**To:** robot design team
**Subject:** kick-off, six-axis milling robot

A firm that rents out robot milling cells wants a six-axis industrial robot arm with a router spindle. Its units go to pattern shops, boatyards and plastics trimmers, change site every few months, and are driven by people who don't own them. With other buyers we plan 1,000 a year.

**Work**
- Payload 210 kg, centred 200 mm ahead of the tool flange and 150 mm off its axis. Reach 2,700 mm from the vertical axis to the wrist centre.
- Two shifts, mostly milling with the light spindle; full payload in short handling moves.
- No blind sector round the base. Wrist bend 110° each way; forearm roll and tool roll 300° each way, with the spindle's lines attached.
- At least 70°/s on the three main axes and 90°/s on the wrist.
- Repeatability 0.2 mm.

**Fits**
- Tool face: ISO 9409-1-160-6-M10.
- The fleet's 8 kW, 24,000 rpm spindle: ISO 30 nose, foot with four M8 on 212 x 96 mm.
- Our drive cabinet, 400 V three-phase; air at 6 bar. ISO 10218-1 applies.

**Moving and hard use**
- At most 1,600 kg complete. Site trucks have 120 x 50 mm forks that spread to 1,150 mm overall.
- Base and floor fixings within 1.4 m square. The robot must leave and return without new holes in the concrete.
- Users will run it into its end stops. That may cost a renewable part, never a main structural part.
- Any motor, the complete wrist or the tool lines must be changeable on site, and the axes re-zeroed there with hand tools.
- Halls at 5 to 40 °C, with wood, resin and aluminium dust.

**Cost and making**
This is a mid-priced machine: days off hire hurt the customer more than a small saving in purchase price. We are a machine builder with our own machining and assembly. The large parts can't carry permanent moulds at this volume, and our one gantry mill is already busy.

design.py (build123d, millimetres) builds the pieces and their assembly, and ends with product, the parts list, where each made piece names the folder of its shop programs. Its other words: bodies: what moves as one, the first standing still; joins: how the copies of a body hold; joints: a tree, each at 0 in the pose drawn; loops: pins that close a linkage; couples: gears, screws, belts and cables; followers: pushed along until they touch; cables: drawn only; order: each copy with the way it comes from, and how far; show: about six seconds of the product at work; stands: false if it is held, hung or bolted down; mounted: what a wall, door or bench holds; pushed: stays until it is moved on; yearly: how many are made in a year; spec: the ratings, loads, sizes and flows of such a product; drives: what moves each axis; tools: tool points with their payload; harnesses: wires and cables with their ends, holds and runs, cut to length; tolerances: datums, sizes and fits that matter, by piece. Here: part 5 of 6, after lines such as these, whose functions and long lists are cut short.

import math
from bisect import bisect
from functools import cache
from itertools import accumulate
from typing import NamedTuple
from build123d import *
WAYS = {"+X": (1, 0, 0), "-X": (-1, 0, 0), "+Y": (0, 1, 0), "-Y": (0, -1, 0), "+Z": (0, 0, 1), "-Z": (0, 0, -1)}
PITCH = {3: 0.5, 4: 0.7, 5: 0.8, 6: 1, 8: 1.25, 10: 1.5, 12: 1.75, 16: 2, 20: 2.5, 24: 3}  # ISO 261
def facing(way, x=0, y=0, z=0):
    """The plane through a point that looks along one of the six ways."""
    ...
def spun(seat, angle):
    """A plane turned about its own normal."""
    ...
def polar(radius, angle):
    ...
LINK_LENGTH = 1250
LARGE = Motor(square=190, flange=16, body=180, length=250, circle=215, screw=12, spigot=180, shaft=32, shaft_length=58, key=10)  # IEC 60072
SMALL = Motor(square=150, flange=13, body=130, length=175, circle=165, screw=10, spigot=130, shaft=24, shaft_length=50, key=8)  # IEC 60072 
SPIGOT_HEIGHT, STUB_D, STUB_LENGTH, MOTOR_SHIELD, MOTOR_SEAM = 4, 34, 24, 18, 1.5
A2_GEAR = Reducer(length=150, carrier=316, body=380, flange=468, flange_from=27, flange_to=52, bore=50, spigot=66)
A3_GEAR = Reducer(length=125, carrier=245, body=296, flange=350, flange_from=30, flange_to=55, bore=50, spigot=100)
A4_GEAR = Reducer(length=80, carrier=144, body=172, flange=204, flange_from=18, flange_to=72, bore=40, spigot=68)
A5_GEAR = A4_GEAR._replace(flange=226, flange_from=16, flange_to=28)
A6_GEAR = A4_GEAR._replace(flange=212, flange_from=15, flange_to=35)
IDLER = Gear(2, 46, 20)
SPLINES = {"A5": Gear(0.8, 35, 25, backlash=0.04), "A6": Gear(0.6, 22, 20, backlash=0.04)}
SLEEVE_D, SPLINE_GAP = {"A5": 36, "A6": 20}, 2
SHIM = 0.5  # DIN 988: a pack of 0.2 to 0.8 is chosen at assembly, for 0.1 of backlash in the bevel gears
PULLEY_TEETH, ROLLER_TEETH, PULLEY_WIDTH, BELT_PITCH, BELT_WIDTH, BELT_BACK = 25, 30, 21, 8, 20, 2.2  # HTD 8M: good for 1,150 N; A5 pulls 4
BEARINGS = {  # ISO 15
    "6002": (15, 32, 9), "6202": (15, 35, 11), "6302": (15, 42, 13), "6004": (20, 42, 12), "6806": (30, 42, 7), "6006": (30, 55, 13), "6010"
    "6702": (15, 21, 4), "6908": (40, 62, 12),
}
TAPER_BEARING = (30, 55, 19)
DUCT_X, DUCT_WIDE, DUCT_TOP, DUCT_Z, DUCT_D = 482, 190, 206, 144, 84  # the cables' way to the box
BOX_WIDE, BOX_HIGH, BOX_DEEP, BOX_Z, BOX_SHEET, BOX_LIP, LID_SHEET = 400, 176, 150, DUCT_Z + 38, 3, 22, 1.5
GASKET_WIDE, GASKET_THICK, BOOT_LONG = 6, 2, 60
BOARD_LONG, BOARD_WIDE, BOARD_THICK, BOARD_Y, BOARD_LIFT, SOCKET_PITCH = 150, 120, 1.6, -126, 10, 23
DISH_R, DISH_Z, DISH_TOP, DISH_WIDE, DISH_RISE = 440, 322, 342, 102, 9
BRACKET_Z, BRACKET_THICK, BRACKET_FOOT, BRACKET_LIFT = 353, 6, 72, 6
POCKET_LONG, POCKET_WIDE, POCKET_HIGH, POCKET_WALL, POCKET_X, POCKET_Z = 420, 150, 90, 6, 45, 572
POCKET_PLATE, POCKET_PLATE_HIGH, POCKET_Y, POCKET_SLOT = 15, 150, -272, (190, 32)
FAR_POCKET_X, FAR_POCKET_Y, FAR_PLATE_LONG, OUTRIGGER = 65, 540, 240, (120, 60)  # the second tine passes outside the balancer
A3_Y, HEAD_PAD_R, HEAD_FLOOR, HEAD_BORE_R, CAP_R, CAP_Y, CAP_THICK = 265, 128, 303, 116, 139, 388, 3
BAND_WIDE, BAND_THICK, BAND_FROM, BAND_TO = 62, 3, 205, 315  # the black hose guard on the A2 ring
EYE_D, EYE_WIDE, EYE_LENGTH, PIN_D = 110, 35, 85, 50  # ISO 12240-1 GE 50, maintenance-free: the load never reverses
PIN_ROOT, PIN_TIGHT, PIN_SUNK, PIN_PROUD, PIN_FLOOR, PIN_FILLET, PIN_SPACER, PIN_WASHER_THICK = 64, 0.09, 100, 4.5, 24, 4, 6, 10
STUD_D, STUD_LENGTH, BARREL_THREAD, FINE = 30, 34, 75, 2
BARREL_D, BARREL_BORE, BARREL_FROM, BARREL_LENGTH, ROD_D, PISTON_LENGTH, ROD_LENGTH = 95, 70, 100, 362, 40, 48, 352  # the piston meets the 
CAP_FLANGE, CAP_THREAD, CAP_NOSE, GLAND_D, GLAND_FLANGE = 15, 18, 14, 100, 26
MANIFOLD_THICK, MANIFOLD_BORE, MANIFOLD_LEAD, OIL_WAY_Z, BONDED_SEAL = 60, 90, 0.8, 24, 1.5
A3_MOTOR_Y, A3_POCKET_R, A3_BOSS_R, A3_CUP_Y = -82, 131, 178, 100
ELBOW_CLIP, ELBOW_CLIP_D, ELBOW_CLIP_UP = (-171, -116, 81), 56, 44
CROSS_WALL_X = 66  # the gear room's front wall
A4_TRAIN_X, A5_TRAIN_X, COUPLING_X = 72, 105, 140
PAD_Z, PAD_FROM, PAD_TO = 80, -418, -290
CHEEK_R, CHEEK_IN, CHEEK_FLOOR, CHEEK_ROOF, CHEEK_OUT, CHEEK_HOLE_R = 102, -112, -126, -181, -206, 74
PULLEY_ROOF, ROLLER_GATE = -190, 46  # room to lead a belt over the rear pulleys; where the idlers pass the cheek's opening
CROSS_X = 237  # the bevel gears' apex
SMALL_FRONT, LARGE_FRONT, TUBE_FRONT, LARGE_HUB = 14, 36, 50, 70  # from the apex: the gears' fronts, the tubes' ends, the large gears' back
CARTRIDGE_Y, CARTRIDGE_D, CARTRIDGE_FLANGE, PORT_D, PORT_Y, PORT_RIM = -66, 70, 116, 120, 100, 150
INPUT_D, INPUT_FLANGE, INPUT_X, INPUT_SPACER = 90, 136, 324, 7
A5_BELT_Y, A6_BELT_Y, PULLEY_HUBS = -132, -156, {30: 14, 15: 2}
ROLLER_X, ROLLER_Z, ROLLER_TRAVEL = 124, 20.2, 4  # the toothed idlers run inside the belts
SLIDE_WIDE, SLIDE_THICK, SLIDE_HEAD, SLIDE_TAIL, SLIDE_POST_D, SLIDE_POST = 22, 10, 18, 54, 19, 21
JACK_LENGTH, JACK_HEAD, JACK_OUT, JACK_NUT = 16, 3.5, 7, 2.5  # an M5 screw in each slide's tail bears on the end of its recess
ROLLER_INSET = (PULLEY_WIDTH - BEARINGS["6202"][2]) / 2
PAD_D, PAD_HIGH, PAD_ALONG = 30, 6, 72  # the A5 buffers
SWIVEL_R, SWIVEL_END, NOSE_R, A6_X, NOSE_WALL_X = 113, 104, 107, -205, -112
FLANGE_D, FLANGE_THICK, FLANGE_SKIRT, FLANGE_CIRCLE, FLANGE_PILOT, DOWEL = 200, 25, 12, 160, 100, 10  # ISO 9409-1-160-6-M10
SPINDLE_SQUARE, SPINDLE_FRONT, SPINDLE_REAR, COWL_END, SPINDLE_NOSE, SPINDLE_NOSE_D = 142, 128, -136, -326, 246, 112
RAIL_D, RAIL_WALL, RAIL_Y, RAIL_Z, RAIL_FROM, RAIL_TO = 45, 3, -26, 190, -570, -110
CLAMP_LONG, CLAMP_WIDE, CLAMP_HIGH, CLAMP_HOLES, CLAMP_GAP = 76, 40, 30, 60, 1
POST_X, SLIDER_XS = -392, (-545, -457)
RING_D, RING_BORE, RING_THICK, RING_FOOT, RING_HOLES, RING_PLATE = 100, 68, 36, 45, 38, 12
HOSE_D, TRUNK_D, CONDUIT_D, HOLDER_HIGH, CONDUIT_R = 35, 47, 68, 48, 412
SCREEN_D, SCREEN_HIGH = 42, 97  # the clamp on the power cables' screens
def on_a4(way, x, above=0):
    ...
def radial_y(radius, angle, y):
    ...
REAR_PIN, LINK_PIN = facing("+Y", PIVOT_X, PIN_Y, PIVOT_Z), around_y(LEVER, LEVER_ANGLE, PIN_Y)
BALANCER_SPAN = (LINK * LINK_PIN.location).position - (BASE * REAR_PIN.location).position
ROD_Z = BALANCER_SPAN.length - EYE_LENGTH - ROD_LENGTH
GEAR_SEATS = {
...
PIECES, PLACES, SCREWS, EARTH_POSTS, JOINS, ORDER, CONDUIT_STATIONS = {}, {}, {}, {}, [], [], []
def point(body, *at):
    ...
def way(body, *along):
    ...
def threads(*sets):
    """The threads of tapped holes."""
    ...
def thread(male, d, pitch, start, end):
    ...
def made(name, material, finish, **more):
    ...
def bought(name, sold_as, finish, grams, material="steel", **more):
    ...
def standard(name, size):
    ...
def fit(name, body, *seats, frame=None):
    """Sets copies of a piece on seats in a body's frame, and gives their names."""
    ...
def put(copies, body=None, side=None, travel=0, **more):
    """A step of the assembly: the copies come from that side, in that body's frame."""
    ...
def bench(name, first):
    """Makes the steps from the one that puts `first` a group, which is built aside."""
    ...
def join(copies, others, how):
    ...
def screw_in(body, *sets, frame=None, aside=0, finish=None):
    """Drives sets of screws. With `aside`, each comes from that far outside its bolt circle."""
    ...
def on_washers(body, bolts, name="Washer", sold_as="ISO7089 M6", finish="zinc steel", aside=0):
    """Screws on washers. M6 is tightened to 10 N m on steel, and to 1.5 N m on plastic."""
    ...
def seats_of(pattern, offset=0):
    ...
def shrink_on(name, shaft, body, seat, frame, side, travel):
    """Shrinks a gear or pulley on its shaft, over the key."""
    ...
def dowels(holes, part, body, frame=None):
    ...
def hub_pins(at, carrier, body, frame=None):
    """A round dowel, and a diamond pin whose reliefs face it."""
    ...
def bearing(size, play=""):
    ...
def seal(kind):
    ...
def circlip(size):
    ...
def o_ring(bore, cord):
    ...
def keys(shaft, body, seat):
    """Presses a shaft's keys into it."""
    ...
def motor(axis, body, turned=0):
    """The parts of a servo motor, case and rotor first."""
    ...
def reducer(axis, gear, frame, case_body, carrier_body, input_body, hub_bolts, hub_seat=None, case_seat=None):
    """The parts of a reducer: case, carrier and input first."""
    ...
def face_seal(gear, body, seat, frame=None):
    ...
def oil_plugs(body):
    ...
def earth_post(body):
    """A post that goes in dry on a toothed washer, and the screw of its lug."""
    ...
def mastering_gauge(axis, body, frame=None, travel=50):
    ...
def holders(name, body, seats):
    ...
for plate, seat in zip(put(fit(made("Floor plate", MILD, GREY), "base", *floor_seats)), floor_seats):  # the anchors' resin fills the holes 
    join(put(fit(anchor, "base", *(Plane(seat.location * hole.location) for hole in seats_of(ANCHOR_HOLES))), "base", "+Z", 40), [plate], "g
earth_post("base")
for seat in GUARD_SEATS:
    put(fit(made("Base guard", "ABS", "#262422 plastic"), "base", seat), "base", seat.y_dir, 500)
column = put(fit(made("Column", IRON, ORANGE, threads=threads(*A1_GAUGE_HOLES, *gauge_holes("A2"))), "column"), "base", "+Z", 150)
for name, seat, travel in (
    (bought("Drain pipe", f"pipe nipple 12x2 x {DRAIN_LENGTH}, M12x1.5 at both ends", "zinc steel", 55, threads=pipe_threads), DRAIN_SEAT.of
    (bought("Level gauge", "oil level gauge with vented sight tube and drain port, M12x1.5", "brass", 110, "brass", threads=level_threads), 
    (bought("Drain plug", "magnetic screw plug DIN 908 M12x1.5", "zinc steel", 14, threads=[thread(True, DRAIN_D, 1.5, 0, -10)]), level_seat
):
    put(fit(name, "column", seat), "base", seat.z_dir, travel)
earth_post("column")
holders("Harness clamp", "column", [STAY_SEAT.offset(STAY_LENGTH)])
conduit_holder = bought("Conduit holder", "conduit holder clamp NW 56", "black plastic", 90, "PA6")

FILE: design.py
holders(conduit_holder, "column", [TAIL_SEAT, *HOLDER_SEATS["column"]])
put(fit(bought("Bracket spacer", f"spacer ring 8.4x20x{BRACKET_LIFT}", "zinc steel", 12), "column", *seats_of(BRACKET_BOLTS, -BRACKET_BOLTS.grip)), "base", "+Z", 20)
put(fit(made("Conduit bracket", MILD, BLACK), "column", BRACKET_SEAT), "base", "+Z", 140)
screw_in("column", BRACKET_BOLTS)

# ---------------------------------------------------------------- A2 and the link arm
join(put(fit(seal("input"), "column", MOTOR_SEATS["A2"].offset(SPIGOT_HEIGHT + 1)), "base", "-Y", 320), column, "press")
a2_reducer = put(reducer("A2", A2_GEAR, "column", "link", "column", "A2 rotor", A2_HUB_BOLTS, case_seat=A2_CASE_SEAT))
face_seal(A2_GEAR, "column", GEAR_SEATS["A2"])
link = put(fit(made("Link arm", IRON, ORANGE), "link"), "link", "+Y", 130)
screw_in("link", A2_CASE_BOLTS, finish=ORANGE)
pin = made("Pivot pin", PIN_STEEL, "blackened steel")
join(put(fit(pin, "link", LINK_PIN), "link", "+Y", 70), link, "press")
put(bench("link arm", a2_reducer), "base", "+Y", 300)
screw_in("column", A2_HUB_BOLTS)
a2_motor = put(motor("A2", "column"), "base", "-Y", 380)
join(a2_reducer[2:3], a2_motor[1:], "press")
screw_in("column", MOTOR_BOLTS["A2"])
put(fit(made("Hose guard", SHEET, BLACK), "link"), "link", radial_y(1, (BAND_FROM + BAND_TO) / 2, 0).z_dir, 30)
put(fit(made("Hub guard", SHEET, BLACK), "link", STRIP_SEAT), "link", STRIP_SEAT.z_dir, 20)
screw_in("link", *BAND_BOLTS, STRIP_BOLTS)
buffer, stop_pin = made("Stop buffer", "rubber NBR", "black rubber"), made("Stop pin", PIN_STEEL, "blackened steel")
put(fit(buffer, "column", A2_STOP), "base", "+Y", 250)
join(put(fit(stop_pin, "column", A2_STOP), "base", "+Y", 250), column, "press")
join(put(fit(pin, "column", REAR_PIN), "base", "+Y", 70), column, "press")
far_plate = put(fit(made("Outrigger plate", MILD, GREY), "column", FAR_POCKET_SEAT))
seat = Plane(FAR_POCKET_SEAT.location * Pos(0, POCKET_Z - (POCKET_HIGH + OUTRIGGER[1]) / 2 - POCKET_SEAT.origin.Z, POCKET_PLATE))
outrigger = join(put(fit(made("Outrigger", MILD, GREY), "column", seat), "base", "+Y", 30), far_plate, "weld")
join(put(fit(made("Fork pocket", MILD, GREY), "column", facing("+Z", FAR_POCKET_X, FAR_POCKET_Y, POCKET_Z)), "base", "+Z", 30), outrigger, "weld")
put(bench("far fork pocket", far_plate), "base", "+Y", 200)
screw_in("column", FAR_POCKET_BOLTS)

# ---------------------------------------------------------------- Balancer
SEAL_RINGS, SEAL_SQUEEZE = {}, 0.15


def seal_in(name, sold_as, body, zs, bore, groove, squeeze=0, **more):
    """Works seals or split bands into their grooves. A seal is deeper than its groove by the share `squeeze`, and is bevelled to a lip on each side."""
    deep, wide = groove[0] / 2, groove[1] - 0.1
    SEAL_RINGS[name] = bore - squeeze * deep, bore + (2 + squeeze) * deep, wide, 0.45 * min((1 + squeeze) * deep, wide) if squeeze else 0.3
    put(fit(bought(name, sold_as, "#4a4636 plastic", 6, **more or {"material": "rubber"}), body, *(Plane.XY.offset(z) for z in zs)), in_place="opened")


def static_seal(outside, body, z, side):
    """An O-ring in an outer groove, with its back-up ring on the side away from the oil."""
    put(fit(o_ring(outside - 5, 3), body, Plane.XY.offset(z + GROOVE_WIDE / 2 + BACKUP * (side < 0))), body, "+Z" if outside == MANIFOLD_BORE else "-Z", 60)
    seal_in(f"Back-up ring {outside}", f"back-up ring NBR 90 for a {outside} mm bore", body, [z + GROOVE_WIDE * (side > 0)], outside - GROOVE, (GROOVE, BACKUP))


SPLIT_BAND = {"material": "PTFE", "flexible": True}
rod = put(fit(made("Piston rod", SHAFT_STEEL, "chrome", threads=[thread(True, STUD_D, FINE, -5, -STUD_LENGTH), thread(True, STUD_D, FINE, ROD_LENGTH + 5, ROD_LENGTH + STUD_LENGTH)]), "rod", Plane.XY.offset(ROD_Z)))
piston = put(fit(made("Piston", SHAFT_STEEL, "steel", threads=[thread(False, STUD_D, FINE, STUD_LENGTH, 0)]), "rod", Plane.XY.offset(PISTON_Z)))
put(fit(o_ring(39, 3), "rod", Plane.XY.offset(starts(PISTON_SOCKET, ROD_Z)[0] + GROOVE_WIDE / 2)), "rod", "+Z", 20)
grooves = starts(PISTON_RIM, PISTON_Z)
seal_in("Piston seal", "polyurethane step seal with energiser 70x59x4.2, 400 bar", "rod", grooves[1:2], BARREL_BORE - STEP_SEAL[0], STEP_SEAL, SEAL_SQUEEZE)
seal_in("Piston band", "split PTFE-bronze guide band 70x67x9.7", "rod", grooves[::2], BARREL_BORE - GUIDE_BAND[0], GUIDE_BAND, **SPLIT_BAND)
put(bench("piston", piston), "rod", "-Z", 60)
rod_group = bench("piston rod", rod)
barrel_threads = [thread(False, BARREL_THREAD, FINE, 0, CAP_THREAD - 4), thread(False, BARREL_THREAD, FINE, BARREL_LENGTH - 0.2, BARREL_LENGTH - CAP_THREAD + 3.8)]
barrel = put(fit(made("Balancer barrel", "structural steel S355", BLACK, threads=barrel_threads + threads(*BARREL_PORTS)), "barrel", Plane.XY.offset(BARREL_FROM)))
for z, side in zip(starts(MANIFOLD_SEAT, MANIFOLD_Z)[::2], (-1, 1)):
    static_seal(MANIFOLD_BORE, "barrel", z, side)
put(fit(made("Manifold", "structural steel S355", BLACK), "barrel", Plane.XY.offset(MANIFOLD_Z)), "barrel", "+Z", 90)
cap_threads = [thread(True, STUD_D, FINE, -5, -STUD_LENGTH), thread(True, BARREL_THREAD, FINE, CAP_FLANGE + 4, CAP_FLANGE + CAP_THREAD)]
put(fit(made("Balancer cap", SHAFT_STEEL, "blackened steel", threads=cap_threads), "barrel", Plane.XY.offset(EYE_LENGTH)), "barrel", "-Z", 40)
put(rod_group, "barrel", "+Z", 242)
gland = put(fit(made("Balancer gland", SHAFT_STEEL, "blackened steel", threads=[thread(True, BARREL_THREAD, FINE, CAP_NOSE + CAP_THREAD - 4, CAP_NOSE)]), "barrel", Plane.XY.offset(GLAND_Z)))
static_seal(BARREL_BORE, "barrel", starts(GLAND_NOSE, GLAND_Z)[0], 1)
grooves = starts(GLAND_BORE, GLAND_Z)
seal_in("Buffer seal", "polyurethane step seal with energiser 40x51x4.2, 400 bar", "barrel", grooves[1:2], ROD_D, STEP_SEAL, SEAL_SQUEEZE)
seal_in("Rod seal", "polyurethane U-cup 40x50x8, 400 bar", "barrel", grooves[2:3], ROD_D, U_CUP, SEAL_SQUEEZE)
seal_in("Rod band", "split PTFE-bronze guide band 40x43x9.7", "barrel", grooves[::3], ROD_D, GUIDE_BAND, **SPLIT_BAND)
seal_in("Wiper", "polyurethane wiper 40x48x4", "barrel", grooves[4:], ROD_D, WIPER)
put(bench("gland", gland), "barrel", "+Z", 340)
eye_threads = [thread(False, STUD_D, FINE, EYE_LENGTH, EYE_LENGTH - STUD_LENGTH - 6), *threads(SHANK_BOLT.tapped(through=SHANK_EAR + 4))]
rod_end = bought("Rod end", "hydraulic rod end with sealed maintenance-free spherical plain bearing 50 (hard chrome on PTFE fabric), slit shank M30x2", BLACK, 2400, threads=eye_threads)
for body, seat in (("barrel", Plane.XY), ("rod", facing("-Z", z=BALANCER_SPAN.length))):
    put(fit(rod_end, body, seat), "barrel", -seat.z_dir, 50)
    screw_in(body, SHANK_BOLT._replace(at=Plane(seat.location * SHANK_BOLT.at.location)))
vessel = bought("Accumulator", "diaphragm accumulator 1.4 l 350 bar, M18x1.5", BLACK, 7600, threads=[thread(True, 18, 1.5, 0, -14)])
port_fittings = [
    bought("Burst plug", "burst disc plug 330 bar, M12x1.5", "stainless steel", 25, threads=[thread(True, 12, 1.5, 0, -12)]),
    bought("Pressure gauge", "pressure gauge 50 mm 400 bar, M12x1.5", "stainless steel", 150, threads=[thread(True, 12, 1.5, 0, -12)]),
    bought("Filling coupling", "self-sealing hydraulic test coupling 630 bar, M12x1.5, with cap", "zinc steel", 60, threads=[thread(True, 12, 1.5, 0, -12)]),
]
for name, d, port in [*((vessel, 18, seat) for seat in seats_of(VESSEL_PORTS)), *((name, 12, holes.at) for name, holes in zip(port_fittings, MANIFOLD_WAYS))]:
    seat = Plane(Pos(0, 0, MANIFOLD_Z) * port.location)
    put(fit(bought(f"Bonded seal {d}", f"bonded seal washer for M{d}", "zinc steel", 2), "barrel", seat), "barrel", seat.z_dir, 10)
    put(fit(name, "barrel", seat.offset(BONDED_SEAL)), "barrel", seat.z_dir, 30)
put(fit(bought("Breather", "sintered breather M5", "bronze", 3, "brass", threads=[thread(True, 5, PITCH[5], 0, -5)]), "barrel", Plane(Pos(0, 0, BARREL_FROM) * BARREL_PORTS[1].at.location)), "barrel", "-X", 20)
balancer = bench("balancer", barrel)
for body, seat in (("column", REAR_PIN), ("link", LINK_PIN)):
    put(fit(made("Pin spacer", FREE_STEEL, "zinc steel"), body, seat.offset(PIN_PROUD - 0.2)), body, "+Y", 60)
put(balancer, path=[[0, 70, 0], [0, 100, 500]])
for body, bolts in zip(("column", "link"), PIN_BOLTS):
    put(fit(made("Pin washer", FREE_STEEL, "zinc steel"), body, bolts.at.offset(-PIN_WASHER_THICK)), body, "+Y", 100)
    screw_in(body, bolts)

# ---------------------------------------------------------------- A3 and the arm
arm = put(fit(made("Arm", ALLOY, ORANGE), "arm"))
join(put(fit(seal("input"), "arm", facing("-Y", y=A3_CUP_Y)), "arm", "+Y", 140), arm, "press")
join(put(fit(bearing("6010", "-C3"), "arm", on_a4("-X", CROSS_WALL_X)), "arm", "+X", 160), arm, "press")
join(put(fit(bearing("6908", "-C3"), "arm", *(seat.reverse() for seat in PINION_SEATS)), "arm", "+X", 160), arm, "press")
join(put(fit(made("Idler pin", SHAFT_STEEL, "steel"), "arm", *IDLER_SEATS.values()), "arm", "+X", 160), arm, "press")
join(put(fit(bought("Hole plug", "ribbed sealing plug for a 9 mm hole", "black plastic", 1, "PA6"), "arm", *seats_of(END_CLAMPS, -6)), "arm", "+X", 160), arm, "press")
a3_reducer = put(reducer("A3", A3_GEAR, "arm", "arm", "link", "A3 rotor", A3_HUB_BOLTS, hub_seat=A3_CARRIER_SEAT), "arm", "+Y", 360)
screw_in("arm", A3_CASE_BOLTS._replace(points=[spot for spot in A3_CASE_BOLTS.points if spot not in GAUGE_HOLDER_BOLTS.points]), finish=ORANGE)
put(fit(made("Gauge holder", "structural steel S355", "blackened steel"), "arm", GAUGE_HOLDER_SEAT), "arm", "+Y", 40)
screw_in("arm", GAUGE_HOLDER_BOLTS)
screw_in("arm", LUG_BOLT, finish="zinc steel")
mastering_gauge("A3", "arm")
face_seal(A3_GEAR, "link", A3_CARRIER_SEAT)
put(fit(buffer, "arm", A3_STOP), "arm", "+Y", 40)
join(put(fit(stop_pin, "arm", A3_STOP), "arm", "+Y", 100), arm, "press")
oil_plugs("arm")
put(bench("arm", arm), "arm", "-Y", 200)
screw_in("link", A3_HUB_BOLTS)
put(fit(made("Elbow cap", "aluminium 5052-H32", BLACK), "link", facing("+Y", -LINK_LENGTH, CAP_Y)), "link", "+Y", 80)
screw_in("link", CAP_BOLTS)
a3_motor = put(motor("A3", "arm"), "arm", "-Y", 140)
join(a3_reducer[2:3], a3_motor[1:], "press")
screw_in("arm", MOTOR_BOLTS["A3"])

# ---------------------------------------------------------------- The gear room and the wrist motors
A4_SHAFT_SEAT, A5_SHAFT_SEAT, A6_SHAFT_SEAT = (on_a4("+X", x) for x in (OUTER_X, MIDDLE_X, INNER_X))
a4_shaft = put(fit(made("A4 shaft", SHAFT_STEEL, "steel"), "A4 shaft", A4_SHAFT_SEAT))
a4_front_key, a4_key = keys("A4 shaft", "A4 shaft", A4_SHAFT_SEAT)
put(a4_front_key, "arm", "+Z", 20)
put(bench("A4 shaft", a4_shaft), "arm", "-X", 800)


def long_shaft(axis, body, seat, steel):
    """Feeds a shaft in from the front, its sleeve fixed on it with retaining compound; gives the shaft and its key."""
    shaft, spline = put(fit(made(f"{axis} shaft", steel, "steel"), body, seat)), SPLINES[axis]
    sold_as = f"splined coupling sleeve, module {spline.module}, {spline.teeth} teeth, {SLEEVE_D[axis]} x {2 * spline.width}"
    join(put(fit(bought(f"{axis} sleeve", sold_as, "steel", round(SLEEVE_D[axis] ** 2 / 8)), body, seat.offset(-spline.width)), "arm", "-X", 40), shaft, "glue")
    put(bench(f"{axis} shaft", shaft), "arm", "-X", 860)
    return shaft, *keys(f"{axis} shaft", body, seat)


KEY_WAY_IN = [way("arm", 0, 0, 5), way("arm", 140, 0, 0)]
put(fit(bought("Wheel spacer", "spacer ring 50x58x6", "steel", 30), "A4 shaft", on_a4("+X", CROSS_WALL_X)), "arm", "+X", 140)
put(a4_key, path=KEY_WAY_IN)
join(put(fit(made("A4 wheel", GEAR_STEEL, "steel"), "A4 shaft", on_a4("+X", A4_TRAIN_X)), "arm", "+X", 140), a4_shaft, "press")
a5_shaft, a5_rear_key = long_shaft("A5", "A5 shaft", A5_SHAFT_SEAT, SHAFT_STEEL)
seat = A4_SHAFT_SEAT.offset(OUTER_LENGTH - 4)
join(put(fit(bearing("6806"), "A4 shaft", seat.reverse()), "arm", "+X", 120), a4_shaft, "press")
put(fit(circlip(42), "A4 shaft", seat), "arm", "+X", 120)
put(fit(bought("A5 spacer", "spacer ring 30x34x6", "steel", 9), "A5 shaft", seat), "arm", "+X", 120)
put(a5_rear_key, path=KEY_WAY_IN)
a5_wheel = shrink_on(made("A5 wheel", GEAR_STEEL, "steel"), a5_shaft, "A5 shaft", on_a4("+X", A5_TRAIN_X), "arm", "+X", 140)
join(put(fit(bearing("6302"), "A5 shaft", on_a4("-X", A5_TRAIN_X + WHEELS["A5 wheel"].length)), "arm", "+X", 120), a5_wheel, "press")

for axis, seat in IDLER_SEATS.items():
    idler = put(fit(made("Idler gear", GEAR_STEEL, "steel"), f"{axis} idler", spun(seat.offset(4), 180 / IDLER.teeth)))
    for z, side in ((4, "-X"), (15, "+X")):
        join(put(fit(bearing("6002"), f"{axis} idler", seat.offset(z)), "arm", side, 20), idler, "press")
    put(bench(f"{axis} idler", idler), "arm", "+X", 140)
    put(fit(bought("Idler washer", "washer ISO 7093 M8", "zinc steel", 6), "arm", *seats_of(IDLER_BOLTS[axis], -IDLER_BOLTS[axis].grip)), "arm", "+X", 120)
    screw_in("arm", IDLER_BOLTS[axis])
a6_shaft, a6_rear_key = long_shaft("A6", "A6 rotor", A6_SHAFT_SEAT, PIN_STEEL)
put(fit(bought("Hub shim", "shim ring DIN 988 15x21x1", "steel", 1.3), "A6 rotor", on_a4("-X", COUPLING_X)), "arm", "+X", 120)
put(a6_rear_key, path=KEY_WAY_IN)
shrink_on(bought("Coupling hub", "steel hub of a backlash-free jaw coupling size 24, keyed 15", "steel", 380), a6_shaft, "A6 rotor", on_a4("+X", COUPLING_X), "arm", "+X", 120)
dowels(PLATE_DOWELS, arm, "arm")
put(fit(made("Motor plate", PLATE_ALLOY, ORANGE), "arm", MOTOR_PLATE_SEAT), "arm", "+X", 40)
screw_in("arm", PLATE_BOLTS)
coupling = bought("Coupling", "steel hub and spider of a backlash-free jaw coupling size 24, keyed 24", "steel", 520)
for axis, x in (("A4", A4_TRAIN_X - 1), ("A5", A5_TRAIN_X - 1), ("A6", COUPLING_X)):
    parts, seat = put(motor(axis, "arm", 90)), facing("+X", x, 0, MOTOR_SEATS[axis].origin.Z)
    if axis == "A6":
        shrink_on(coupling, parts[1:], "A6 rotor", seat, "arm", "-X", 60)
    else:
        join(put(fit(made(f"{axis} pinion", GEAR_STEEL, "steel"), f"{axis} rotor", seat), "arm", "-X", 60), parts[1:], "press")
    put(bench(f"{axis} motor", parts), "arm", "+X", 380)
    screw_in("arm", MOTOR_BOLTS[axis])

# ---------------------------------------------------------------- Wrist
large_mitre = bought("Large mitre gear", "hardened bevel gear module 2.5, 34 teeth, 1:1, finish-bored", "steel", 500)
small_mitre = bought("Small mitre gear", "hardened bevel gear module 2, 25 teeth, 1:1, finish-bored", "steel", 130)
rear_pulley, front_pulley = (
    {bore: bought(f"{name} {bore}", f"timing pulley HTD 8M, {PULLEY_TEETH} teeth, {kind}, finish-bored {bore}", "steel", 280) for bore in (30, 15)}
    for name, kind in (("Pulley", "flanged"), ("Plain pulley", "without flanges"))
)
taper_bearing = bought("Taper bearing", "sealed taper roller bearing JK0S030 {}x{}x{}".format(*TAPER_BEARING), "steel", 190)
cross_shaft = made("Cross shaft", SHAFT_STEEL, "steel")

seat = facing("-Y", CROSS_X, -TUBE_FRONT)
tube = put(fit(made("Cross tube", SHAFT_STEEL, "steel"), "A5 cross", seat))
gear_key, tube_key = keys("Cross tube", "A5 cross", seat)
put(gear_key, "wrist", "+Z", 30)
gear = shrink_on(large_mitre, tube, "A5 cross", facing("-Y", CROSS_X), "wrist", "+Y", 40)
tube_group = bench("cross tube", tube)
cartridge = put(fit(made("Bevel cartridge", SHAFT_STEEL, "steel"), "wrist", CARTRIDGE_SEAT))
join(put(fit(taper_bearing, "wrist", CARTRIDGE_SEAT), "wrist", "+Y", 40), cartridge, "press")
put(tube_group, "wrist", "+Y", 120)
put(fit(bought("Spacer", "ground spacer sleeve 30x36x10, matched to the bearings", "steel", 25), "A5 cross", CARTRIDGE_SEAT.offset(TAPER_BEARING[2])), "wrist", "-Y", 60)
join(put(fit(taper_bearing, "wrist", CARTRIDGE_SEAT.offset(TAPER_BEARING[2] + 10)), "wrist", "-Y", 50), cartridge, "press")
put(tube_key, "wrist", "+Z", 60)
pulley = shrink_on(rear_pulley[30], tube, "A5 cross", facing("-Y", CROSS_X, A5_BELT_Y), "wrist", "-Y", 40)
seat = facing("-Y", CROSS_X, -SMALL_FRONT)
inner = put(fit(cross_shaft, "A6 cross", seat))
join(put(fit(bearing("6302"), "A5 cross", facing("-Y", CROSS_X, -LARGE_FRONT)), "wrist", "+Y", 40), gear, "press")
gear_key, pulley_key = keys("Cross shaft", "A6 cross", seat)
put(gear_key, "wrist", "+Z", 30)
shrink_on(small_mitre, inner, "A6 cross", facing("-Y", CROSS_X), "wrist", "+Y", 40)
put(bench("cross shaft", inner), "wrist", "+Y", 160)
join(put(fit(bearing("6302"), "A5 cross", facing("-Y", CROSS_X, NOSE_BEARING_Y)), "wrist", "-Y", 40), pulley, "press")
put(pulley_key, "wrist", "+Z", 40)
shrink_on(rear_pulley[15], inner, "A6 cross", facing("-Y", CROSS_X, A6_BELT_Y), "wrist", "-Y", 40)
cartridge_group = bench("bevel cartridge", cartridge)

A5_STUB_SEAT, A6_STUB_SEAT, PARTING = (on_a4("+X", x) for x in (APEX_X + TUBE_FRONT, APEX_X + SMALL_FRONT, PARTING_X))
a5_stub = put(fit(made("A5 stub", SHAFT_STEEL, "steel"), "A5 shaft", A5_STUB_SEAT))
housing, seat = put(fit(made("Input housing", SHAFT_STEEL, "steel"), "wrist", INPUT_SEAT)), INPUT_SEAT.offset(INPUT_SPACER)
join(put(fit(bearing("6006"), "wrist", seat), "wrist", "-X", 50), housing, "press")
put(fit(circlip(55), "wrist", seat.reverse()), "wrist", "-X", 20)
put(bench("input housing", housing), "wrist", "-X", 80)
put(fit(bought("Gear spacer", f"spacer ring 30x36x{INPUT_SPACER}", "steel", 17), "A5 shaft", INPUT_SEAT, frame="wrist"), "wrist", "-X", 40)
put(*keys("A5 stub", "A5 shaft", A5_STUB_SEAT), "arm", "+Z", 70)
gear = shrink_on(large_mitre, a5_stub, "A5 shaft", on_a4("+X", APEX_X), "arm", "-X", 60)
a6_stub = put(fit(made("A6 stub", PIN_STEEL, "steel"), "A6 rotor", A6_STUB_SEAT))
join(put(fit(bearing("6302"), "A5 shaft", on_a4("+X", APEX_X + LARGE_FRONT)), "arm", "-X", 40), gear, "press")
put(*keys("A6 stub", "A6 rotor", A6_STUB_SEAT), "arm", "+Z", 30)
shrink_on(small_mitre, a6_stub, "A6 rotor", on_a4("+X", APEX_X), "arm", "-X", 40)
put(bench("A6 stub", a6_stub), "arm", "-X", 320)
join(put(fit(bearing("6702"), "A5 shaft", PARTING.reverse()), "arm", "+X", 50), a5_stub, "press")
put(fit(circlip(15), "A6 rotor", PARTING), "arm", "+X", 50)
put(fit(bought("Input shim", f"shim rings DIN 988 {INPUT_D}x110, {SHIM} in all", "steel", 12), "wrist", facing("+X", INPUT_X)), "wrist", "-X", 90)
shaft_group = bench("input stubs", a5_stub)

a5_reducer = put(reducer("A5", A5_GEAR, "wrist", "swivel", "wrist", "A5 input", A5_HUB_BOLTS, case_seat=GEAR_SEATS["A5"]))
join(put(fit(bearing("6202"), "A5 input", facing("-Y", y=-LARGE_FRONT)), "wrist", "+Y", 40), a5_reducer[2:], "press")
seat = facing("-Y", y=-SMALL_FRONT)
through = put(fit(cross_shaft, "A6 through", seat), "wrist", "-Y", 160)
gear_key, pulley_key = keys("Cross shaft", "A6 through", seat)
put(gear_key, "swivel", "+Z", 30)
shrink_on(small_mitre, through, "A6 through", facing("-Y"), "wrist", "+Y", 40)
pulley = shrink_on(front_pulley[30], a5_reducer[2:], "A5 input", facing("-Y", y=A5_BELT_Y), "wrist", "-Y", 60)
join(put(fit(bearing("6302"), "A5 input", facing("-Y", y=NOSE_BEARING_Y)), "wrist", "-Y", 40), pulley, "press")
put(pulley_key, "swivel", "+Z", 40)
face_seal(A4_GEAR, "wrist", GEAR_SEATS["A5"])
hub_pins(GEAR_SEATS["A5"].reverse(), a5_reducer[1:], "wrist")
a5_group = bench("A5 reducer", a5_reducer)

swivel = put(fit(made("Swivel housing", IRON, ORANGE), "swivel"))
join(put(fit(bearing("6004"), "swivel", facing("+X", NOSE_WALL_X)), "swivel", "-X", 90), swivel, "press")
a6_reducer = put(reducer("A6", A6_GEAR, "swivel", "swivel", "flange", "A6 input", A6_HUB_BOLTS), "swivel", "-X", 170)
screw_in("swivel", A6_CASE_BOLTS)
join(put(fit(small_mitre, "A6 input", facing("-X")), path=[way("swivel", 25, 0, 0), way("swivel", 0, -150, 0)]), a6_reducer[2:], "press")
face_seal(A4_GEAR, "flange", GEAR_SEATS["A6"], "swivel")
hub_pins(FLANGE_SEAT, a6_reducer[1:], "flange", "swivel")
flange = put(fit(made("Tool flange", SHAFT_STEEL, "#3a5670 paint"), "flange", FLANGE_SEAT, frame="swivel"), "swivel", "-X", 40)
screw_in("flange", A6_HUB_BOLTS, frame="swivel")
join(put(fit(bought("Flange plug", "steel sealing cap for a 16 mm hole", "zinc steel", 10), "flange", FLANGE_SEAT.offset(15), frame="swivel"), "swivel", "-X", 30), flange, "press")
put(a5_group, "wrist", "-Y", 120)
screw_in("swivel", A5_CASE_BOLTS, finish=ORANGE)
oil_plugs("swivel")
mastering_gauge("A6", "flange", "swivel")
swivel_group = bench("swivel", swivel)

wrist = put(fit(made("Wrist body", ALLOY, ORANGE, threads=threads(*A5_GAUGE_HOLES, *PAD_THREADS)), "wrist"))
put(fit(bought("Cartridge shim", f"shim rings DIN 988 {CARTRIDGE_D}x90, {SHIM} in all", "steel", 10), "wrist", facing("+Y", CROSS_X, CARTRIDGE_Y)), "wrist", "+Y", 200)
put(cartridge_group, "wrist", "+Y", 300)
screw_in("wrist", CARTRIDGE_BOLTS)
put(shaft_group, "wrist", "+X", 120)
screw_in("wrist", INPUT_BOLTS)
port = put(fit(made("Port cover", PLATE_ALLOY, ORANGE), "wrist", PORT_SEAT))
put(fit(o_ring(116, 2), "wrist", PORT_SEAT.offset(-3.6)), "wrist", "-Y", 20)
put(bench("port cover", port), "wrist", "+Y", 30)
screw_in("wrist", PORT_BOLTS)
a4_reducer = put(reducer("A4", A4_GEAR, "wrist", "wrist", "arm", "A4 shaft", A4_HUB_BOLTS), "wrist", "+X", 240)
screw_in("wrist", A4_CASE_BOLTS)
join(put(fit(bearing("6806"), "A4 shaft", A4_SHAFT_SEAT.offset(-1).reverse()), "arm", "+X", 120), a4_reducer[2:], "press")
face_seal(A4_GEAR, "arm", GEAR_SEATS["A4"], "wrist")
hub_pins(A4_FLANGE_SEAT, a4_reducer[1:], "arm", "wrist")
put(fit(made("Wrist flange", SHAFT_STEEL, ORANGE), "arm", A4_FLANGE_SEAT, frame="wrist"), "wrist", "+X", 160)
screw_in("arm", A4_HUB_BOLTS, frame="wrist")
mastering_gauge("A4", "arm", "wrist")
for seat in A5_STOPS:
    put(fit(bought("Wrist buffer", f"rubber buffer {PAD_D}x{PAD_HIGH} with M6 stud", "black rubber", 12, "rubber", threads=[thread(True, 6, PITCH[6], 0, -9)]), "wrist", seat), "wrist", seat.z_dir, 30)
put(swivel_group, "wrist", "+Y", 300)
put(fit(made("Pressure ring", SHAFT_STEEL, "blackened steel"), "wrist", CHEEK_SEAT), "wrist", "-Y", 90)
screw_in("wrist", A5_HUB_BOLTS)
mastering_gauge("A5", "wrist", travel=100)
# With its idler off the slide, a belt has 6 mm of slack: its loop is pushed along the roof and down over the rear pulley, then slipped over the plain front one.
# The slide follows; its jack screw is run out until the belt is taut, and locked. Both idlers go in before the front A6 pulley.
belt = bought("Belt", f"high-power timing belt HTD 680-8M-{BELT_WIDTH}", "black rubber", 75, "rubber")
for axis, seat in SLIDE_SEATS.items():
    level = seat.offset(SLIDE_POST - ROLLER_INSET)
    roller = put(fit(bought("Idler pulley", f"idler pulley HTD 8M, {ROLLER_TEETH} teeth, for a 6202 bearing", "aluminium", 190, "aluminium"), f"{axis} roller", level))
    join(put(fit(bearing("6202"), f"{axis} roller", seat.offset(SLIDE_POST)), "wrist", seat.z_dir, 30), roller, "press")
    put(fit(made("Tension stud", SHAFT_STEEL, "blackened steel"), "wrist", seat.offset(SLIDE_POST + BEARINGS["6202"][2] + 2).reverse()), "wrist", seat.z_dir, 30)
    to_roof = CHEEK_ROOF + PULLEY_WIDTH / 2 + 2.5 - level.offset(PULLEY_WIDTH / 2).origin.Y
    moves = (seat.x_dir * -6, (0, to_roof, 0), seat.x_dir * (6 - ROLLER_Z), (ROLLER_GATE - ROLLER_X, 0, 0), (0, -60, 0))
    put(bench(f"{axis} roller", roller), path=[way("wrist", *move) for move in moves])
    if axis == "A6":
        shrink_on(front_pulley[15], through, "A6 through", facing("-Y", y=A6_BELT_Y), "wrist", "-Y", 60)
    put(fit(belt, "wrist", Plane((0, level.origin.Y, 0), x_dir=WAYS["+X"], z_dir=-level.z_dir).offset(-PULLEY_WIDTH)), in_place="threaded")
    tensioner, tail = put(fit(made("Tension slide", SHAFT_STEEL, "zinc steel"), "wrist", seat)), Plane(seat.location * JACK_THREAD.at.location)
    jack = put(fit(standard("Jack screw", f"ISO4017 M5x{JACK_LENGTH}"), "wrist", tail.offset(JACK_OUT)))
    put(fit(standard("Jack nut", "ISO4035 M5"), "wrist", tail), "wrist", -tail.z_dir, 20)
    put(bench(f"{axis} jack", jack), "wrist", tail.z_dir, 20)
    put(bench(f"{axis} slide", tensioner), "wrist", -seat.z_dir, 32)
    screw_in("wrist", ROLLER_BOLTS[axis])
    on_washers("wrist", SLIDE_BOLTS[axis])
put(fit(made("Cover bridge", MILD, "zinc steel"), "wrist", BRIDGE_SEAT), "wrist", "-Y", 20)
screw_in("wrist", BRIDGE_BOLTS)
put(fit(made("Wrist cover", "ABS", "#2b2c2a plastic"), "wrist", COVER_SEAT), "wrist", "-Y", 30)
on_washers("wrist", COVER_BOLTS)
oil_plugs("wrist")
put(bench("wrist", wrist), "arm", "-X", 140)
screw_in("arm", WRIST_BOLTS, aside=80, finish=ORANGE)
put(fit(made("Inspection cap", "ABS", "#2b2c2a plastic"), "arm", SPY_SEAT), "arm", SPY_SEAT.z_dir, 30)
on_washers("arm", SPY_BOLT, "Small washer", "small washer ISO 7092 M6")

# ---------------------------------------------------------------- Fork pockets, hose package, spindle and connector box
pocket_plate = put(fit(made("Pocket plate", MILD, GREY), "column", POCKET_SEAT))
join(put(fit(made("Fork pocket", MILD, GREY), "column", NEAR_POCKET), "base", "-Y", 30), pocket_plate, "weld")
put(bench("fork pocket", pocket_plate), "base", "-Y", 60)
screw_in("column", POCKET_BOLTS)
screw_in("column", INNER_POCKET_BOLTS, aside=80)
earth_post("link")
earth_post("arm")
holders(conduit_holder, "link", HOLDER_SEATS["link"])
holders(conduit_holder, "arm", HOLDER_SEATS["arm"])
put(fit(bought("Elbow clip", f"P-clip DIN 3016 for {ELBOW_CLIP_D} mm, band 12", "zinc steel", 25), "arm", ELBOW_CLIP_SEAT), "arm", "-Y", 40)
screw_in("arm", ELBOW_CLIP_BOLT)
put(fit(made("Valve tray", "aluminium 5052-H32", GREY), "arm", TRAY_SEAT), "arm", "+Z", 60)
screw_in("arm", TRAY_BOLTS)
distributor = "air distributor, three outlets for 8 mm hose, with shut-off slide"
for bolts, copies in (
    (VALVE_BOLTS, fit(bought("Valve base", "valve sub-base with M12 socket", "aluminium", 350, "aluminium", threads=threads(VALVE_THREADS)), "arm", VALVE_SEAT)),
    (VALVE_SCREWS, fit(bought("Valve unit", "block of two solenoid valves 24 V, 6 bar", "#3d3f3a plastic", 380, "aluminium"), "arm", VALVE_SEAT)),
    (AIR_BLOCK_BOLTS, [
        *fit(bought("Air block", distributor, "aluminium", 330, "aluminium"), "arm", AIR_BLOCK_SEAT), *fit(bought("Air slide", distributor, "black plastic", 10, "PA6"), "arm", AIR_BLOCK_SEAT),
        *fit(bought("Air fitting", distributor, "black plastic", 6, "PA6"), "arm", *(Plane(AIR_BLOCK_SEAT.location * port.location) for port in AIR_BLOCK_PORTS.values())),
    ]),
    (REGULATOR_BOLTS, fit(bought("Regulator", "air regulator 0.5 to 6 bar, with gauge and throttle", "#1e1f1b plastic", 260, "aluminium"), "arm", REGULATOR_SEAT)),
    (FILTER_BOLTS, fit(bought("Air filter", "fine air filter with bowl and drain", "#d9dcd6 paint", 150, "aluminium"), "arm", REGULATOR_SEAT)),
):
    put(copies, "arm", "-Y", 40)
    screw_in("arm", bolts)
put(fit(bought("Spring reel", "spring retractor reel 40 to 60 N with 1.2 m of cord", "#232323 plastic", 650), "arm", REEL_SEAT), "arm", "+Z", 40)
screw_in("arm", REEL_BOLTS)
clamp_half = bought("Clamp half", "tube clamp half DIN 3015 for 45 mm", "aluminium", 160, "aluminium")
ring_plate, hose_ring, hose_bush = made("Ring plate", PLATE_ALLOY, "aluminium"), made("Hose ring", PLATE_ALLOY, "aluminium"), made("Hose bush", "acetal (POM)", "#55565a plastic")
guide_bush = made("Guide bush", "acetal (POM)", "#55565a plastic")


def ring_on_tube(k, body, tube, bush):
    """A hose ring on its plate, clamped to a tube."""
    seat, upright = RING_SEATS[k], facing("-X", *RING_SEATS[k].offset(RING_FOOT).origin)
    part = put(fit(hose_ring, body, upright))
    join(put(fit(bush, body, upright), body, "-X", 50), part, "snap")
    screw_in(body, EAR_BOLT._replace(at=Plane(upright.location * EAR_BOLT.at.location)))
    put(fit(ring_plate, body, SLIDER_SEATS[k].offset(CLAMP_HIGH + RING_PLATE).reverse()), body, "-Z", 20)
    screw_in(body, RING_BOLTS[k])
    group = bench(f"hose ring {k + 1}", part)
    join(put(fit(clamp_half, body, SLIDER_SEATS[k]), body, "+Z", 30), tube, "clamp")
    put(group, body, "+Z", 30)
    join(put(fit(clamp_half, body, SLIDER_SEATS[k].reverse()), body, "-Z", 30), tube, "clamp")
    screw_in(body, SLIDER_BOLTS[k])


def cable_clamp(name, d, grams, body, bolt):
    """A clamp on a plate, with its screw and nut."""
    put(fit(bought(name, f"cable clamp for {d} mm", "black plastic", grams, "PA6"), body, bolt.at.offset(-5)), body, bolt.at.z_dir, 40)
    screw_in(body, bolt)
    put(fit(standard("Nut M8", "ISO7040 M8"), body, bolt.at.offset(-bolt.grip).reverse()), body, -bolt.at.z_dir, 14)


cable_clamp("Hose clamp", HOSE_D, 40, "arm", CLIP_BOLTS[1])
put(fit(made("Hose angle", MILD, BLACK), "swivel", ANGLE_SEAT), "swivel", "+Y", 40)
screw_in("swivel", ANGLE_BOLTS)
cable_clamp("Hose clamp", HOSE_D, 40, "swivel", NOSE_CLAMP_BOLT)
POST_SEAT = facing("+Z", POST_X, RAIL_Y, RAIL_Z)
put(fit(made("Rail post", PLATE_ALLOY, "aluminium"), "arm", facing("+Z", POST_X, RAIL_Y, PAD_Z)), "arm", "+Z", 30)
post_plate = put(fit(made("Post plate", "aluminium 5052-H32", "aluminium"), "arm", POST_PLATE_SEAT))
cable_clamp("Outlet clamp", CLIP_D, 20, "arm", CLIP_BOLTS[0])
put(bench("post plate", post_plate), "arm", "+Z", 30)
put(fit(clamp_half, "arm", POST_SEAT.reverse()), "arm", "+Z", 30)
rail = put(fit(made("Rail", "stainless steel 304", "stainless steel"), "arm", facing("+X", RAIL_FROM, RAIL_Y, RAIL_Z)))
for side, x in (("-X", RAIL_FROM), ("+X", RAIL_TO)):
    join(put(fit(bought("Rail cap", "ribbed plug for tube 45 x 3", "black plastic", 8, "HDPE"), "arm", facing(side, x, RAIL_Y, RAIL_Z)), "arm", side, 16), rail, "press")
put(bench("rail", rail), "arm", "+Z", 60)
join(put(fit(clamp_half, "arm", POST_SEAT), "arm", "+Z", 40), rail, "clamp")
screw_in("arm", POST_BOLTS)
ring_on_tube(0, "arm", rail, guide_bush)
ring_on_tube(1, "arm", rail, guide_bush)

join(put(fit("Dowel", "flange", facing("-X", 9, 0, FLANGE_CIRCLE / 2)), "flange", "-X", 30), flange, "press")
put(fit(made("Spindle adapter", PLATE_ALLOY, "aluminium"), "flange", ADAPTER_SEAT), "flange", "-X", 30)
on_washers("flange", ADAPTER_BOLTS, "Washer M10", "hardened washer ISO 7089 M10, 300 HV", finish=None)
spindle_part = lambda name, finish, grams, **more: bought(f"Spindle {name}", "air-cooled router spindle motor 400 V 8 kW 16 A 24000 rpm, ISO 30, with 24 V fan and air seal", finish, grams, **more)
put([
    *fit(spindle_part("body", "aluminium", 15000, threads=threads(*(bolts.tapped().seen_from(SPINDLE_SEAT) for bolts in (SPINDLE_BOLTS, STUB_BOLT)))), "flange", SPINDLE_SEAT),
    *fit(spindle_part("fan", "#35495c plastic", 500), "flange", SPINDLE_SEAT),
    *fit(spindle_part("cowl", "#d9dcd6 paint", 4000), "flange", SPINDLE_SEAT), *fit(spindle_part("nose", "blackened steel", 4500), "flange", SPINDLE_SEAT),
    *fit(spindle_part("terminal box", BLACK, 700), "flange", SPINDLE_SEAT), *fit(spindle_part("shaft", "steel", 6000), "spindle", SPINDLE_SEAT),
], "flange", "-X", 60)
on_washers("flange", SPINDLE_BOLTS, "Washer M8", "hardened washer ISO 7089 M8, 300 HV", finish=None, aside=120)
preset = "preset tool: ISO 30 collet chuck ER32 with router cutter 16 x 100"
holder = join(fit(bought("Tool holder", preset, "steel", 650), "spindle", SPINDLE_SEAT.offset(SPINDLE_NOSE + 4)), ["Spindle shaft-1"], "press")  # a sprung drawbar pulls the taper in
put(holder + fit(bought("Cutter", preset, "steel", 130), "spindle", SPINDLE_SEAT.offset(SPINDLE_NOSE + 16)), "flange", "-Z", 70)
stub = put(fit(made("Clamp stub", PLATE_ALLOY, "aluminium"), "flange", STUB_SEAT), "flange", "-Y", 40)
screw_in("flange", STUB_BOLT)
ring_on_tube(2, "flange", stub, hose_bush)

box = put(fit(made("Connector box", SHEET, BLACK), "base", BOX_SEAT))
join(put(fit(standard("Standoff", "STANDOFF M3x10"), "base", *seats_of(BOARD_BOLTS, -BOARD_THICK - BOARD_LIFT)), "base", "-X", 20), box, "press")
for bolts in CLINCHED:
    nuts = fit(standard(f"Clinch nut M{bolts.d}", f"CLINCH M{bolts.d}"), "base", *(seat.reverse() for seat in seats_of(bolts, -bolts.grip - BOX_SHEET)))
    join(put(nuts, "base", -bolts.at.z_dir, 10), box, "press")
for side, x in (("+Z", BOX_HIGH / 2 - BOX_SHEET), ("-Z", -BOX_HIGH / 2)):
    join(put(fit(made("Box end", SHEET, BLACK), "base", Plane(BOX_SEAT.location * Plane.YZ.offset(x).location)), "base", side, 20), box, "weld")

put(fit(bought("Power socket", "modular heavy-duty connector size 24 B, 500 V 40 A, EMC bulkhead housing with screen frame and earth bar", "#8d9091 paint", 420, "aluminium"), "base", POWER_SEAT), "base", "+Y", 40)
screw_in("base", POWER_BOLTS)
for name, sold_as in (("Data socket", "M23 panel socket, 17 pins, M20x1"), ("Air coupling", "bulkhead air coupling for 8 mm hose, M16x1")):
    seat, size = BOX_SOCKETS[name]
    put(fit(bought(name, sold_as, "nickel", 70, "brass", threads=[thread(True, size, 1, 0, -12)]), "base", seat), "base", seat.z_dir, 30)
join(put(fit(bought("Grommet", f"cable boot with a grommet for a {GROMMET_D} mm hole", "black rubber", 40, "rubber"), "base", facing("+X", DUCT_X, 0, DUCT_Z)), "base", "+X", 20), box, "press")
put(bench("connector box", box), "base", "+X", 60)
screw_in("base", BOX_BOLTS, EARTH_BOLT)
put(fit(bought("Screen clamp", f"EMC screen clamp for {SCREEN_D} mm, lined with copper mesh, on a foot", "zinc steel", 170), "base", SCREEN_SEAT), "base", "+X", 160)
screw_in("base", SCREEN_BOLTS)
put(fit(made("Resolver board", "FR4", "green"), "base", BOARD_SEAT), path=[[30, 0, 0], [0, 30, 0], [140, 0, 0]])
screw_in("base", BOARD_BOLTS)
gasket = bought("Lid gasket", f"self-adhesive EPDM foam strip {GASKET_WIDE}x3", "black rubber", 4, "foam")
join(put(fit(gasket, "base", BOX_SEAT.offset(BOX_DEEP)), "base", "+X", 20), box, "glue")
lid = put(fit(made("Box lid", SHEET, BLACK), "base", BOX_SEAT))
join(put(fit(standard("Earth stud", "STUD M6x12"), "base", LID_STUD), "base", "+X", 20), lid, "press")
put(fit(standard("Nut M6", "ISO7040 M6"), "base", LID_STUD.offset(LID_SHEET + 0.8)), "base", "-X", 20)
put(bench("lid", lid), "base", "+X", 180)
screw_in("base", LID_BOLTS)

# ================================================================ Wiring
# The cabinet is left out. It holds the six servo drives, the spindle's inverter, the brake outputs and the two-channel stop circuit,
# which cuts the drives and drops the brakes. Its cables end at the connector box:
#   400 V 3~   servo drives 1-3, 14 A each (40 A peak)    power socket -> 4 x 4 + 2 x 1 -> motors A1 to A3
#   400 V 3~   servo drives 4-6, 7 A each (20 A peak)     power socket -> 4 x 1.5 + 2 x 1 -> motors A4 to A6
#   24 V       brake outputs, 1 A a brake                 the last two cores of each motor's cable
#   400 V 3~   spindle inverter, 16 A                     power socket -> 4 x 4 -> plug pair on the tray -> spindle
#   24 V       cell inputs and outputs, 0.5 A             power socket -> 4 x 0.5 -> valve unit; 6 x 0.5 -> plug pair -> the spindle's tool and heat switches
#   24 V       fan output, 1 A, on with the inverter      the last two cores of that 6 x 0.5 -> the spindle's fan
#   24 V       resolver supply, 0.5 A, and RS-422         data socket -> board; board -> 8 x 0.25, its screen on pin 9 -> each resolver and winding sensor
#   PE         the cabinet's earth bar                    power socket -> a wire each to the box, its lid, the base, the column, the link arm and the arm
#   screens    of the seven 400 V cables                  bared and gripped all round by the screen clamp; they end on the socket's screen frame and in the plugs' shells
#   6 bar      air                                        coupling -> distributor -> valve unit -> the spindle's tool release, and through filter and regulator its nose's air seal
DATA_NETS = ["+24V", "GND", "TX_P", "TX_N", "RX_P", "RX_N"]
COLOURS = ["white", "brown", "green", "yellow", "grey", "pink", "blue", "red"]  # DIN 47100
TORSION = "torsion cable for 360 degrees a metre"
POWER_CABLE_D = {"6x4": 14.2, "6x1.5": 10, "4x4": 11.9}
ENDS, HOLDS, RUNS, CABLES = {}, {}, [], []
TOOL_ENDS, TOOL_HOLDS, TOOL_RUNS, TOOL_CABLES = {}, {}, [], []


def resolver_nets(k):
    return [*(f"{winding}{k}_{side}" for winding in ("EXC", "SIN", "COS") for side in "PN"), f"SENSOR{k}", "GND"]


def end(on, by, body, seat, **more):
    return {"on": on, "by": by, "at": point(body, *seat.origin), "out": way(body, *seat.z_dir), "row": way(body, *seat.x_dir), **more}


def station(body, at, along, **more):
    return {**more, "at": point(body, *at), "along": way(body, *along)}


def led(body, *spots):
    return [point(body, *spot) for spot in spots]


def run(start, length, spots, finish, cover=None, among=RUNS):
    among.append({"via": [start, length, *spots, finish], **({"cover": cover} if cover else {})})


def cable(kind, start, to, cores, screen="shell"):
    """A power cable's braid runs from the contact `screen` to the shell of its plug."""
    d = POWER_CABLE_D.get(kind.split()[0])
    return {"kind": kind, "from": start, "to": to, "cores": cores} | ({"d": d, "cores": [*cores, ["PE", screen, "shell", "screen", 0]]} if d else {})


def feed(kind, to, cores):
    """A cable from the next free pins of the power socket."""
    fed = [each for each in CABLES if each["from"] == "power"]
    used = sum(core[1].isdigit() for each in fed for core in each["cores"])
    pinned = [[net, str(used + k), str(k), *core] for k, (net, *core) in enumerate(cores, 1)]
    CABLES.append(cable(kind, "power", to, pinned, f"frame{len(fed) + 1}"))


def phases(name, amps):
    return [(f"{name} U", "brown", amps), (f"{name} V", "black", amps), (f"{name} W", "grey", amps), ("PE", "green-yellow", 0)]


HOLDS["h1"] = station("base", HOLDER_SEATS["base"][0].offset(HOLDER_HIGH).origin, WAYS["+X"], by="Harness clamp-1")
for k, (body, seat, clamp) in enumerate(CONDUIT_STATIONS, 1):
    HOLDS[f"h{k + 1}"] = station(body, seat.offset(HOLDER_HIGH).origin, seat.x_dir, by=clamp)
HOLDS["screens"] = station("base", SCREEN_SEAT.offset(SCREEN_HIGH).origin, WAYS["-Y"], by="Screen clamp-1")
HOLDS["elbow"] = station("arm", ELBOW_CLIP_SEAT.from_local_coords((ELBOW_CLIP_UP, 0, ELBOW_CLIP_D / 2 + 1.5)), WAYS["+X"], by="Elbow clip-1")
HOLDS["column fork"] = station("column", (315, 0, 600), (0, -1, -0.4))
HOLDS["arm fork"] = station("arm", (40, -132, 135), WAYS["+X"])
HOLDS["outlets"] = station("arm", OUTLET_SEAT.offset(CLIP_HIGH).origin, OUTLET_SEAT.x_dir, by="Outlet clamp-1")

# ---------------------------------------------------------------- In the connector box
ENDS["power"] = end("Connector box-1", "heavy-duty", "base", POWER_SEAT.reverse().offset(14), drawn="Power socket-1", amps=40, fitted_in_place=True)
ENDS["air"] = end("Air coupling-1", "fitting", "base", BOX_SOCKETS["Air coupling"][0].reverse().offset(12))
ENDS["earth"] = end("Screw M6x8-1", "ring M6", "base", Plane(EARTH_BOLT.at.from_local_coords(EARTH_BOLT.points[0]), x_dir=WAYS["+X"], z_dir=WAYS["+Z"]))
ENDS["lid"] = end("Earth stud-1", "ring M6", "base", Plane(LID_STUD.offset(LID_SHEET).origin, x_dir=WAYS["-X"], z_dir=WAYS["-Y"]))
run("power", 230, led("base", (DUCT_X + 105, 130, BOX_Z + 45), (DUCT_X + 105, 10, BOX_Z + 55), (DUCT_X + 135, 5, BOX_Z + 55)), "lid")
run("power", 71, [], "screens", "ties")
run("screens", 265, led("base", (DUCT_X + 70, 30, DUCT_Z + 12)), "h1", "ties")
run("air", 280, led("base", (DUCT_X + 32, 60, DUCT_Z - 24)), "h1")
run("power", 140, led("base", (DUCT_X + 40, 145, BOX_Z + 24)), "earth")

# ---------------------------------------------------------------- The trunk: up through A1, round the column, behind the link arm and over the elbow
CONDUIT, DISH_WAY = "conduit 56", DISH_TOP - 2 + HOLDER_HIGH
# From its clamp the trunk sags a little on its way in to the axis, well above the floor, and turns up into A1. The cables lie loose in an open braid, so that each twists by itself:
# 185 degrees over the 560 mm on the axis are 330 a metre, and they are rated 360
run("h1", 1075, led("base", (280, 0, 138), (150, 0, 118), (45, 0, 150), (2, 0, 240), (0, 0, 400), (-8, -8, 620), (-12, 30, 730)), "h2", "braid")
run("h2", 880, led("column", (150, 150, 720), (225, 165, 585), (290, 250, 505), (370, 255, 440), (408, 130, DISH_WAY + 6)), "h3", "sleeve")
run("h3", 348, led("column", (*polar(CONDUIT_R, -23), DISH_WAY)), "h4", CONDUIT)
run("h4", 610, led("column", *((*polar(CONDUIT_R, angle), DISH_WAY) for angle in (-70, -90, -110))), "h5", CONDUIT)
run("h5", 540, led("column", *((*polar(CONDUIT_R + 50, angle), DISH_WAY) for angle in (-155, -178))), "h6", CONDUIT)
run("h6", 1260, led("column", (-395, 290, 366), (-400, 480, 350), (-385, 600, 470), (-390, 600, 690), (-490, 555, 865)), "h7", CONDUIT)
run("h7", 416, [], "h8", CONDUIT)
run("h8", 1190, led("link", (-1080, 530, 0)) + led("arm", (-90, 520, 50), (-290, 420, 120), (-345, 240, 135)), "h9", CONDUIT)
run("h2", 420, led("column", (160, 128, 760), (275, 100, 680)), "column fork", "sleeve")
run("h9", 276, led("arm", (-290, -95, 128)), "elbow", "conduit 42")
run("elbow", 212, [], "arm fork", "conduit 42")

# ---------------------------------------------------------------- Protective bonding: where each wire leaves the trunk, its length and way, and how its lug points
BONDS = {
    "base": ("power", 240, [(DUCT_X + 70, 150, BOX_Z + 45), (DUCT_X + 25, 90, BOX_Z + 50)], "+Z"),
    "column": ("h2", 450, [(100, 145, 740), (85, 160, 620), (50, 165, 510), (-10, 165, 492)], "+Y"),
    "link": ("h7", 155, [(-495, 505, 50)], "+X"),
    "arm": ("h9", 110, [(-345, -5, 115), (-364, 12, 100)], "+X"),
}
EARTHS = [["PE", "power.PE", "earth.1", "6 mm2 green-yellow flex"], ["PE", "power.PE2", "lid.1", "4 mm2 green-yellow flex"]]
for body, (start, length, spots, side) in BONDS.items():
    face = EARTH_SEATS[body].offset(TOOTHED_WASHER + EARTH_POST)
    ENDS[f"{body} earth"] = end(EARTH_POSTS[body], "ring M6", body, Plane(face.origin, x_dir=face.z_dir, z_dir=WAYS[side]))
    run(start, length, led(body, *spots), f"{body} earth")
    EARTHS.append(["PE", f"power.PE{len(EARTHS) + 1}", f"{body} earth.1", "4 mm2 green-yellow flex"])

# ---------------------------------------------------------------- Motors and resolvers: free length and way of the power lead, then of the resolver lead
LEADS = {
    "A1": ((350, [(280, -105, 535), (190, -125, 530)]), (265, [(300, -85, 560), (230, -110, 555)])),
    "A2": ((930, [(270, -140, 570), (60, -165, 660), (-150, -70, 750), (-260, -70, 845)]), (975, [(270, -135, 590), (60, -150, 680), (-150, -50, 760), (-290, -60, 865)])),
    "A3": ((375, [(130, -125, 120), (170, -125, 55), (135, -160, -5)]), (245, [(115, -140, 120), (140, -150, 70)])),
    "A4": ((255, [(180, -112, 132)]), (260, [(180, -112, 105)])),
    "A5": ((485, [(165, -108, 70), (195, -135, -100)]), (530, [(150, -102, 60), (175, -120, -160)])),
    "A6": ((345, [(160, -145, 105), (205, -130, 15)]), (385, [(170, -155, 90), (215, -125, -30)])),
}
BOARD_LEADS = (300, 300, 305, 305, 310, 315)
for k, (axis, leads) in enumerate(LEADS.items(), 1):
    size, case, body = LARGE if k < 4 else SMALL, f"Main motor case-{k}" if k < 4 else f"Wrist motor case-{k - 3}", "column" if k < 3 else "arm"
    for name, mouth, (length, spots) in zip((f"{axis} motor", f"{axis} resolver"), motor_sockets(size), leads):
        ENDS[name] = end(case, "M23", body, Plane(MOTOR_SEATS[axis].location * Pos(*mouth)), keyed="coded insert and lead length")
        run(f"{body} fork", length, led(body, *spots), name)
    ENDS[f"J{k}"] = {"board": "Resolver board-1", "ref": f"J{k}", "keyed": "numbered sleeve"}
    rise = BOX_Z - DUCT_Z + SOCKET_PITCH * (k - 3.5)
    run(f"J{k}", BOARD_LEADS[k - 1], led("base", (DUCT_X + 82, -90, DUCT_Z + 0.8 * rise), (DUCT_X + 40, -22, DUCT_Z + 0.3 * rise)), "h1")
    feed(f"6x{4 if k < 4 else 1.5} screened robot {TORSION}", f"{axis} motor", [*phases(axis, 14 if k < 4 else 7), (f"{axis} brake", "white 1 mm2", 1), ("brake 0V", "blue 1 mm2", 1)])
    cores = [[net, str(pin), str(pin), colour, 0.05] for pin, (net, colour) in enumerate(zip(resolver_nets(k), COLOURS), 1)]
    CABLES.append({"kind": f"8x0.25 screened twisted-pair robot {TORSION}", "from": f"J{k}", "to": f"{axis} resolver", "cores": [*cores, ["GND", "9", "9", "screen", 0]]})

# ---------------------------------------------------------------- The tool's supply, as far as the tray
AIR_ENDS = {
    name: end(copy, "fitting", "arm", Plane(seat.location * port.offset(FITTING_LONG).location))
    for seat, ports, copies in (
        (VALVE_SEAT, VALVE_PORTS, ["Valve unit-1"] * len(VALVE_PORTS)), (REGULATOR_SEAT, REGULATOR_PORTS, ["Air filter-1", "Regulator-1"]),
        (AIR_BLOCK_SEAT, AIR_BLOCK_PORTS, [f"Air fitting-{k + 1}" for k in range(len(AIR_BLOCK_PORTS))]),
    ) for copy, (name, port) in zip(copies, ports.items())
}
PANEL_HOSES = {  # from, to, colour, length and way
    "Seal air": ("seal supply", "seal feed", "grey", 360, [(-218, -137, 340), (-195, -142, 440), (-140, -148, 482), (-94, -151, 455)]),
    "Release air": ("release supply", "release feed", "grey", 290, [(-198, -137, 340), (-188, -144, 425), (-152, -149, 462)]),
    "Pilot air": ("pilot supply", "pilot feed", "grey", 59, []),
    "Filter air": ("seal valve", "filter", "black", 400, [(-55, -166, 470), (30, -160, 455), (92, -152, 365), (90, -148, 305)]),
}
ENDS["air in"] = AIR_ENDS["air in"]
ENDS["valves"] = end("Valve base-1", "M12 4", "arm", Plane(VALVE_SEAT.location * VALVE_SOCKET.offset(10).location), exit=way("arm", -0.6, 0, -0.8))
run("h9", 720, led("arm", (-360, -85, 105), (-440, -150, 88), (-530, -125, 88), (-535, -60, 112), (-450, -90, 135), (-370, -130, 190), (-310, -136, 226)), "air in")
run("h9", 440, led("arm", (-335, -80, 165), (-300, -150, 180), (-230, -185, 170), (-180, -185, 200), (-172, -178, 270)), "valves")
run("h9", 640, led("arm", (-365, -75, 122), (-455, -110, 110), (-545, -70, 118), (-555, 0, 145), (-490, 35, 178)), "outlets", "ties")
feed(f"4x0.5 robot {TORSION}, white", "valves", [("release", "brown", 0.2), ("air seal", "white", 0.2), ("cell 0V", "blue", 0.4), ("PE", "green-yellow", 0)])
CABLES.append({"kind": "PU hose 8x6, blue", "d": 8, "from": "air", "to": "air in"})

# ---------------------------------------------------------------- The hose package, a wear part that is unplugged at the tray
SWITCH_CORES = [("cell 24V", "brown", 0.1), ("tool held", "white", 0.05), ("cell 0V", "blue", 0.1), ("spindle hot", "black", 0.05), ("fan 24V", "pink", 1), ("fan 0V", "grey", 1)]
TOOL_HOLDS["fixed end"] = station("arm", FIXED_END_SEAT.offset(HOSE_CLAMP_HIGH).origin, FIXED_END_SEAT.x_dir, by="Hose clamp-1")
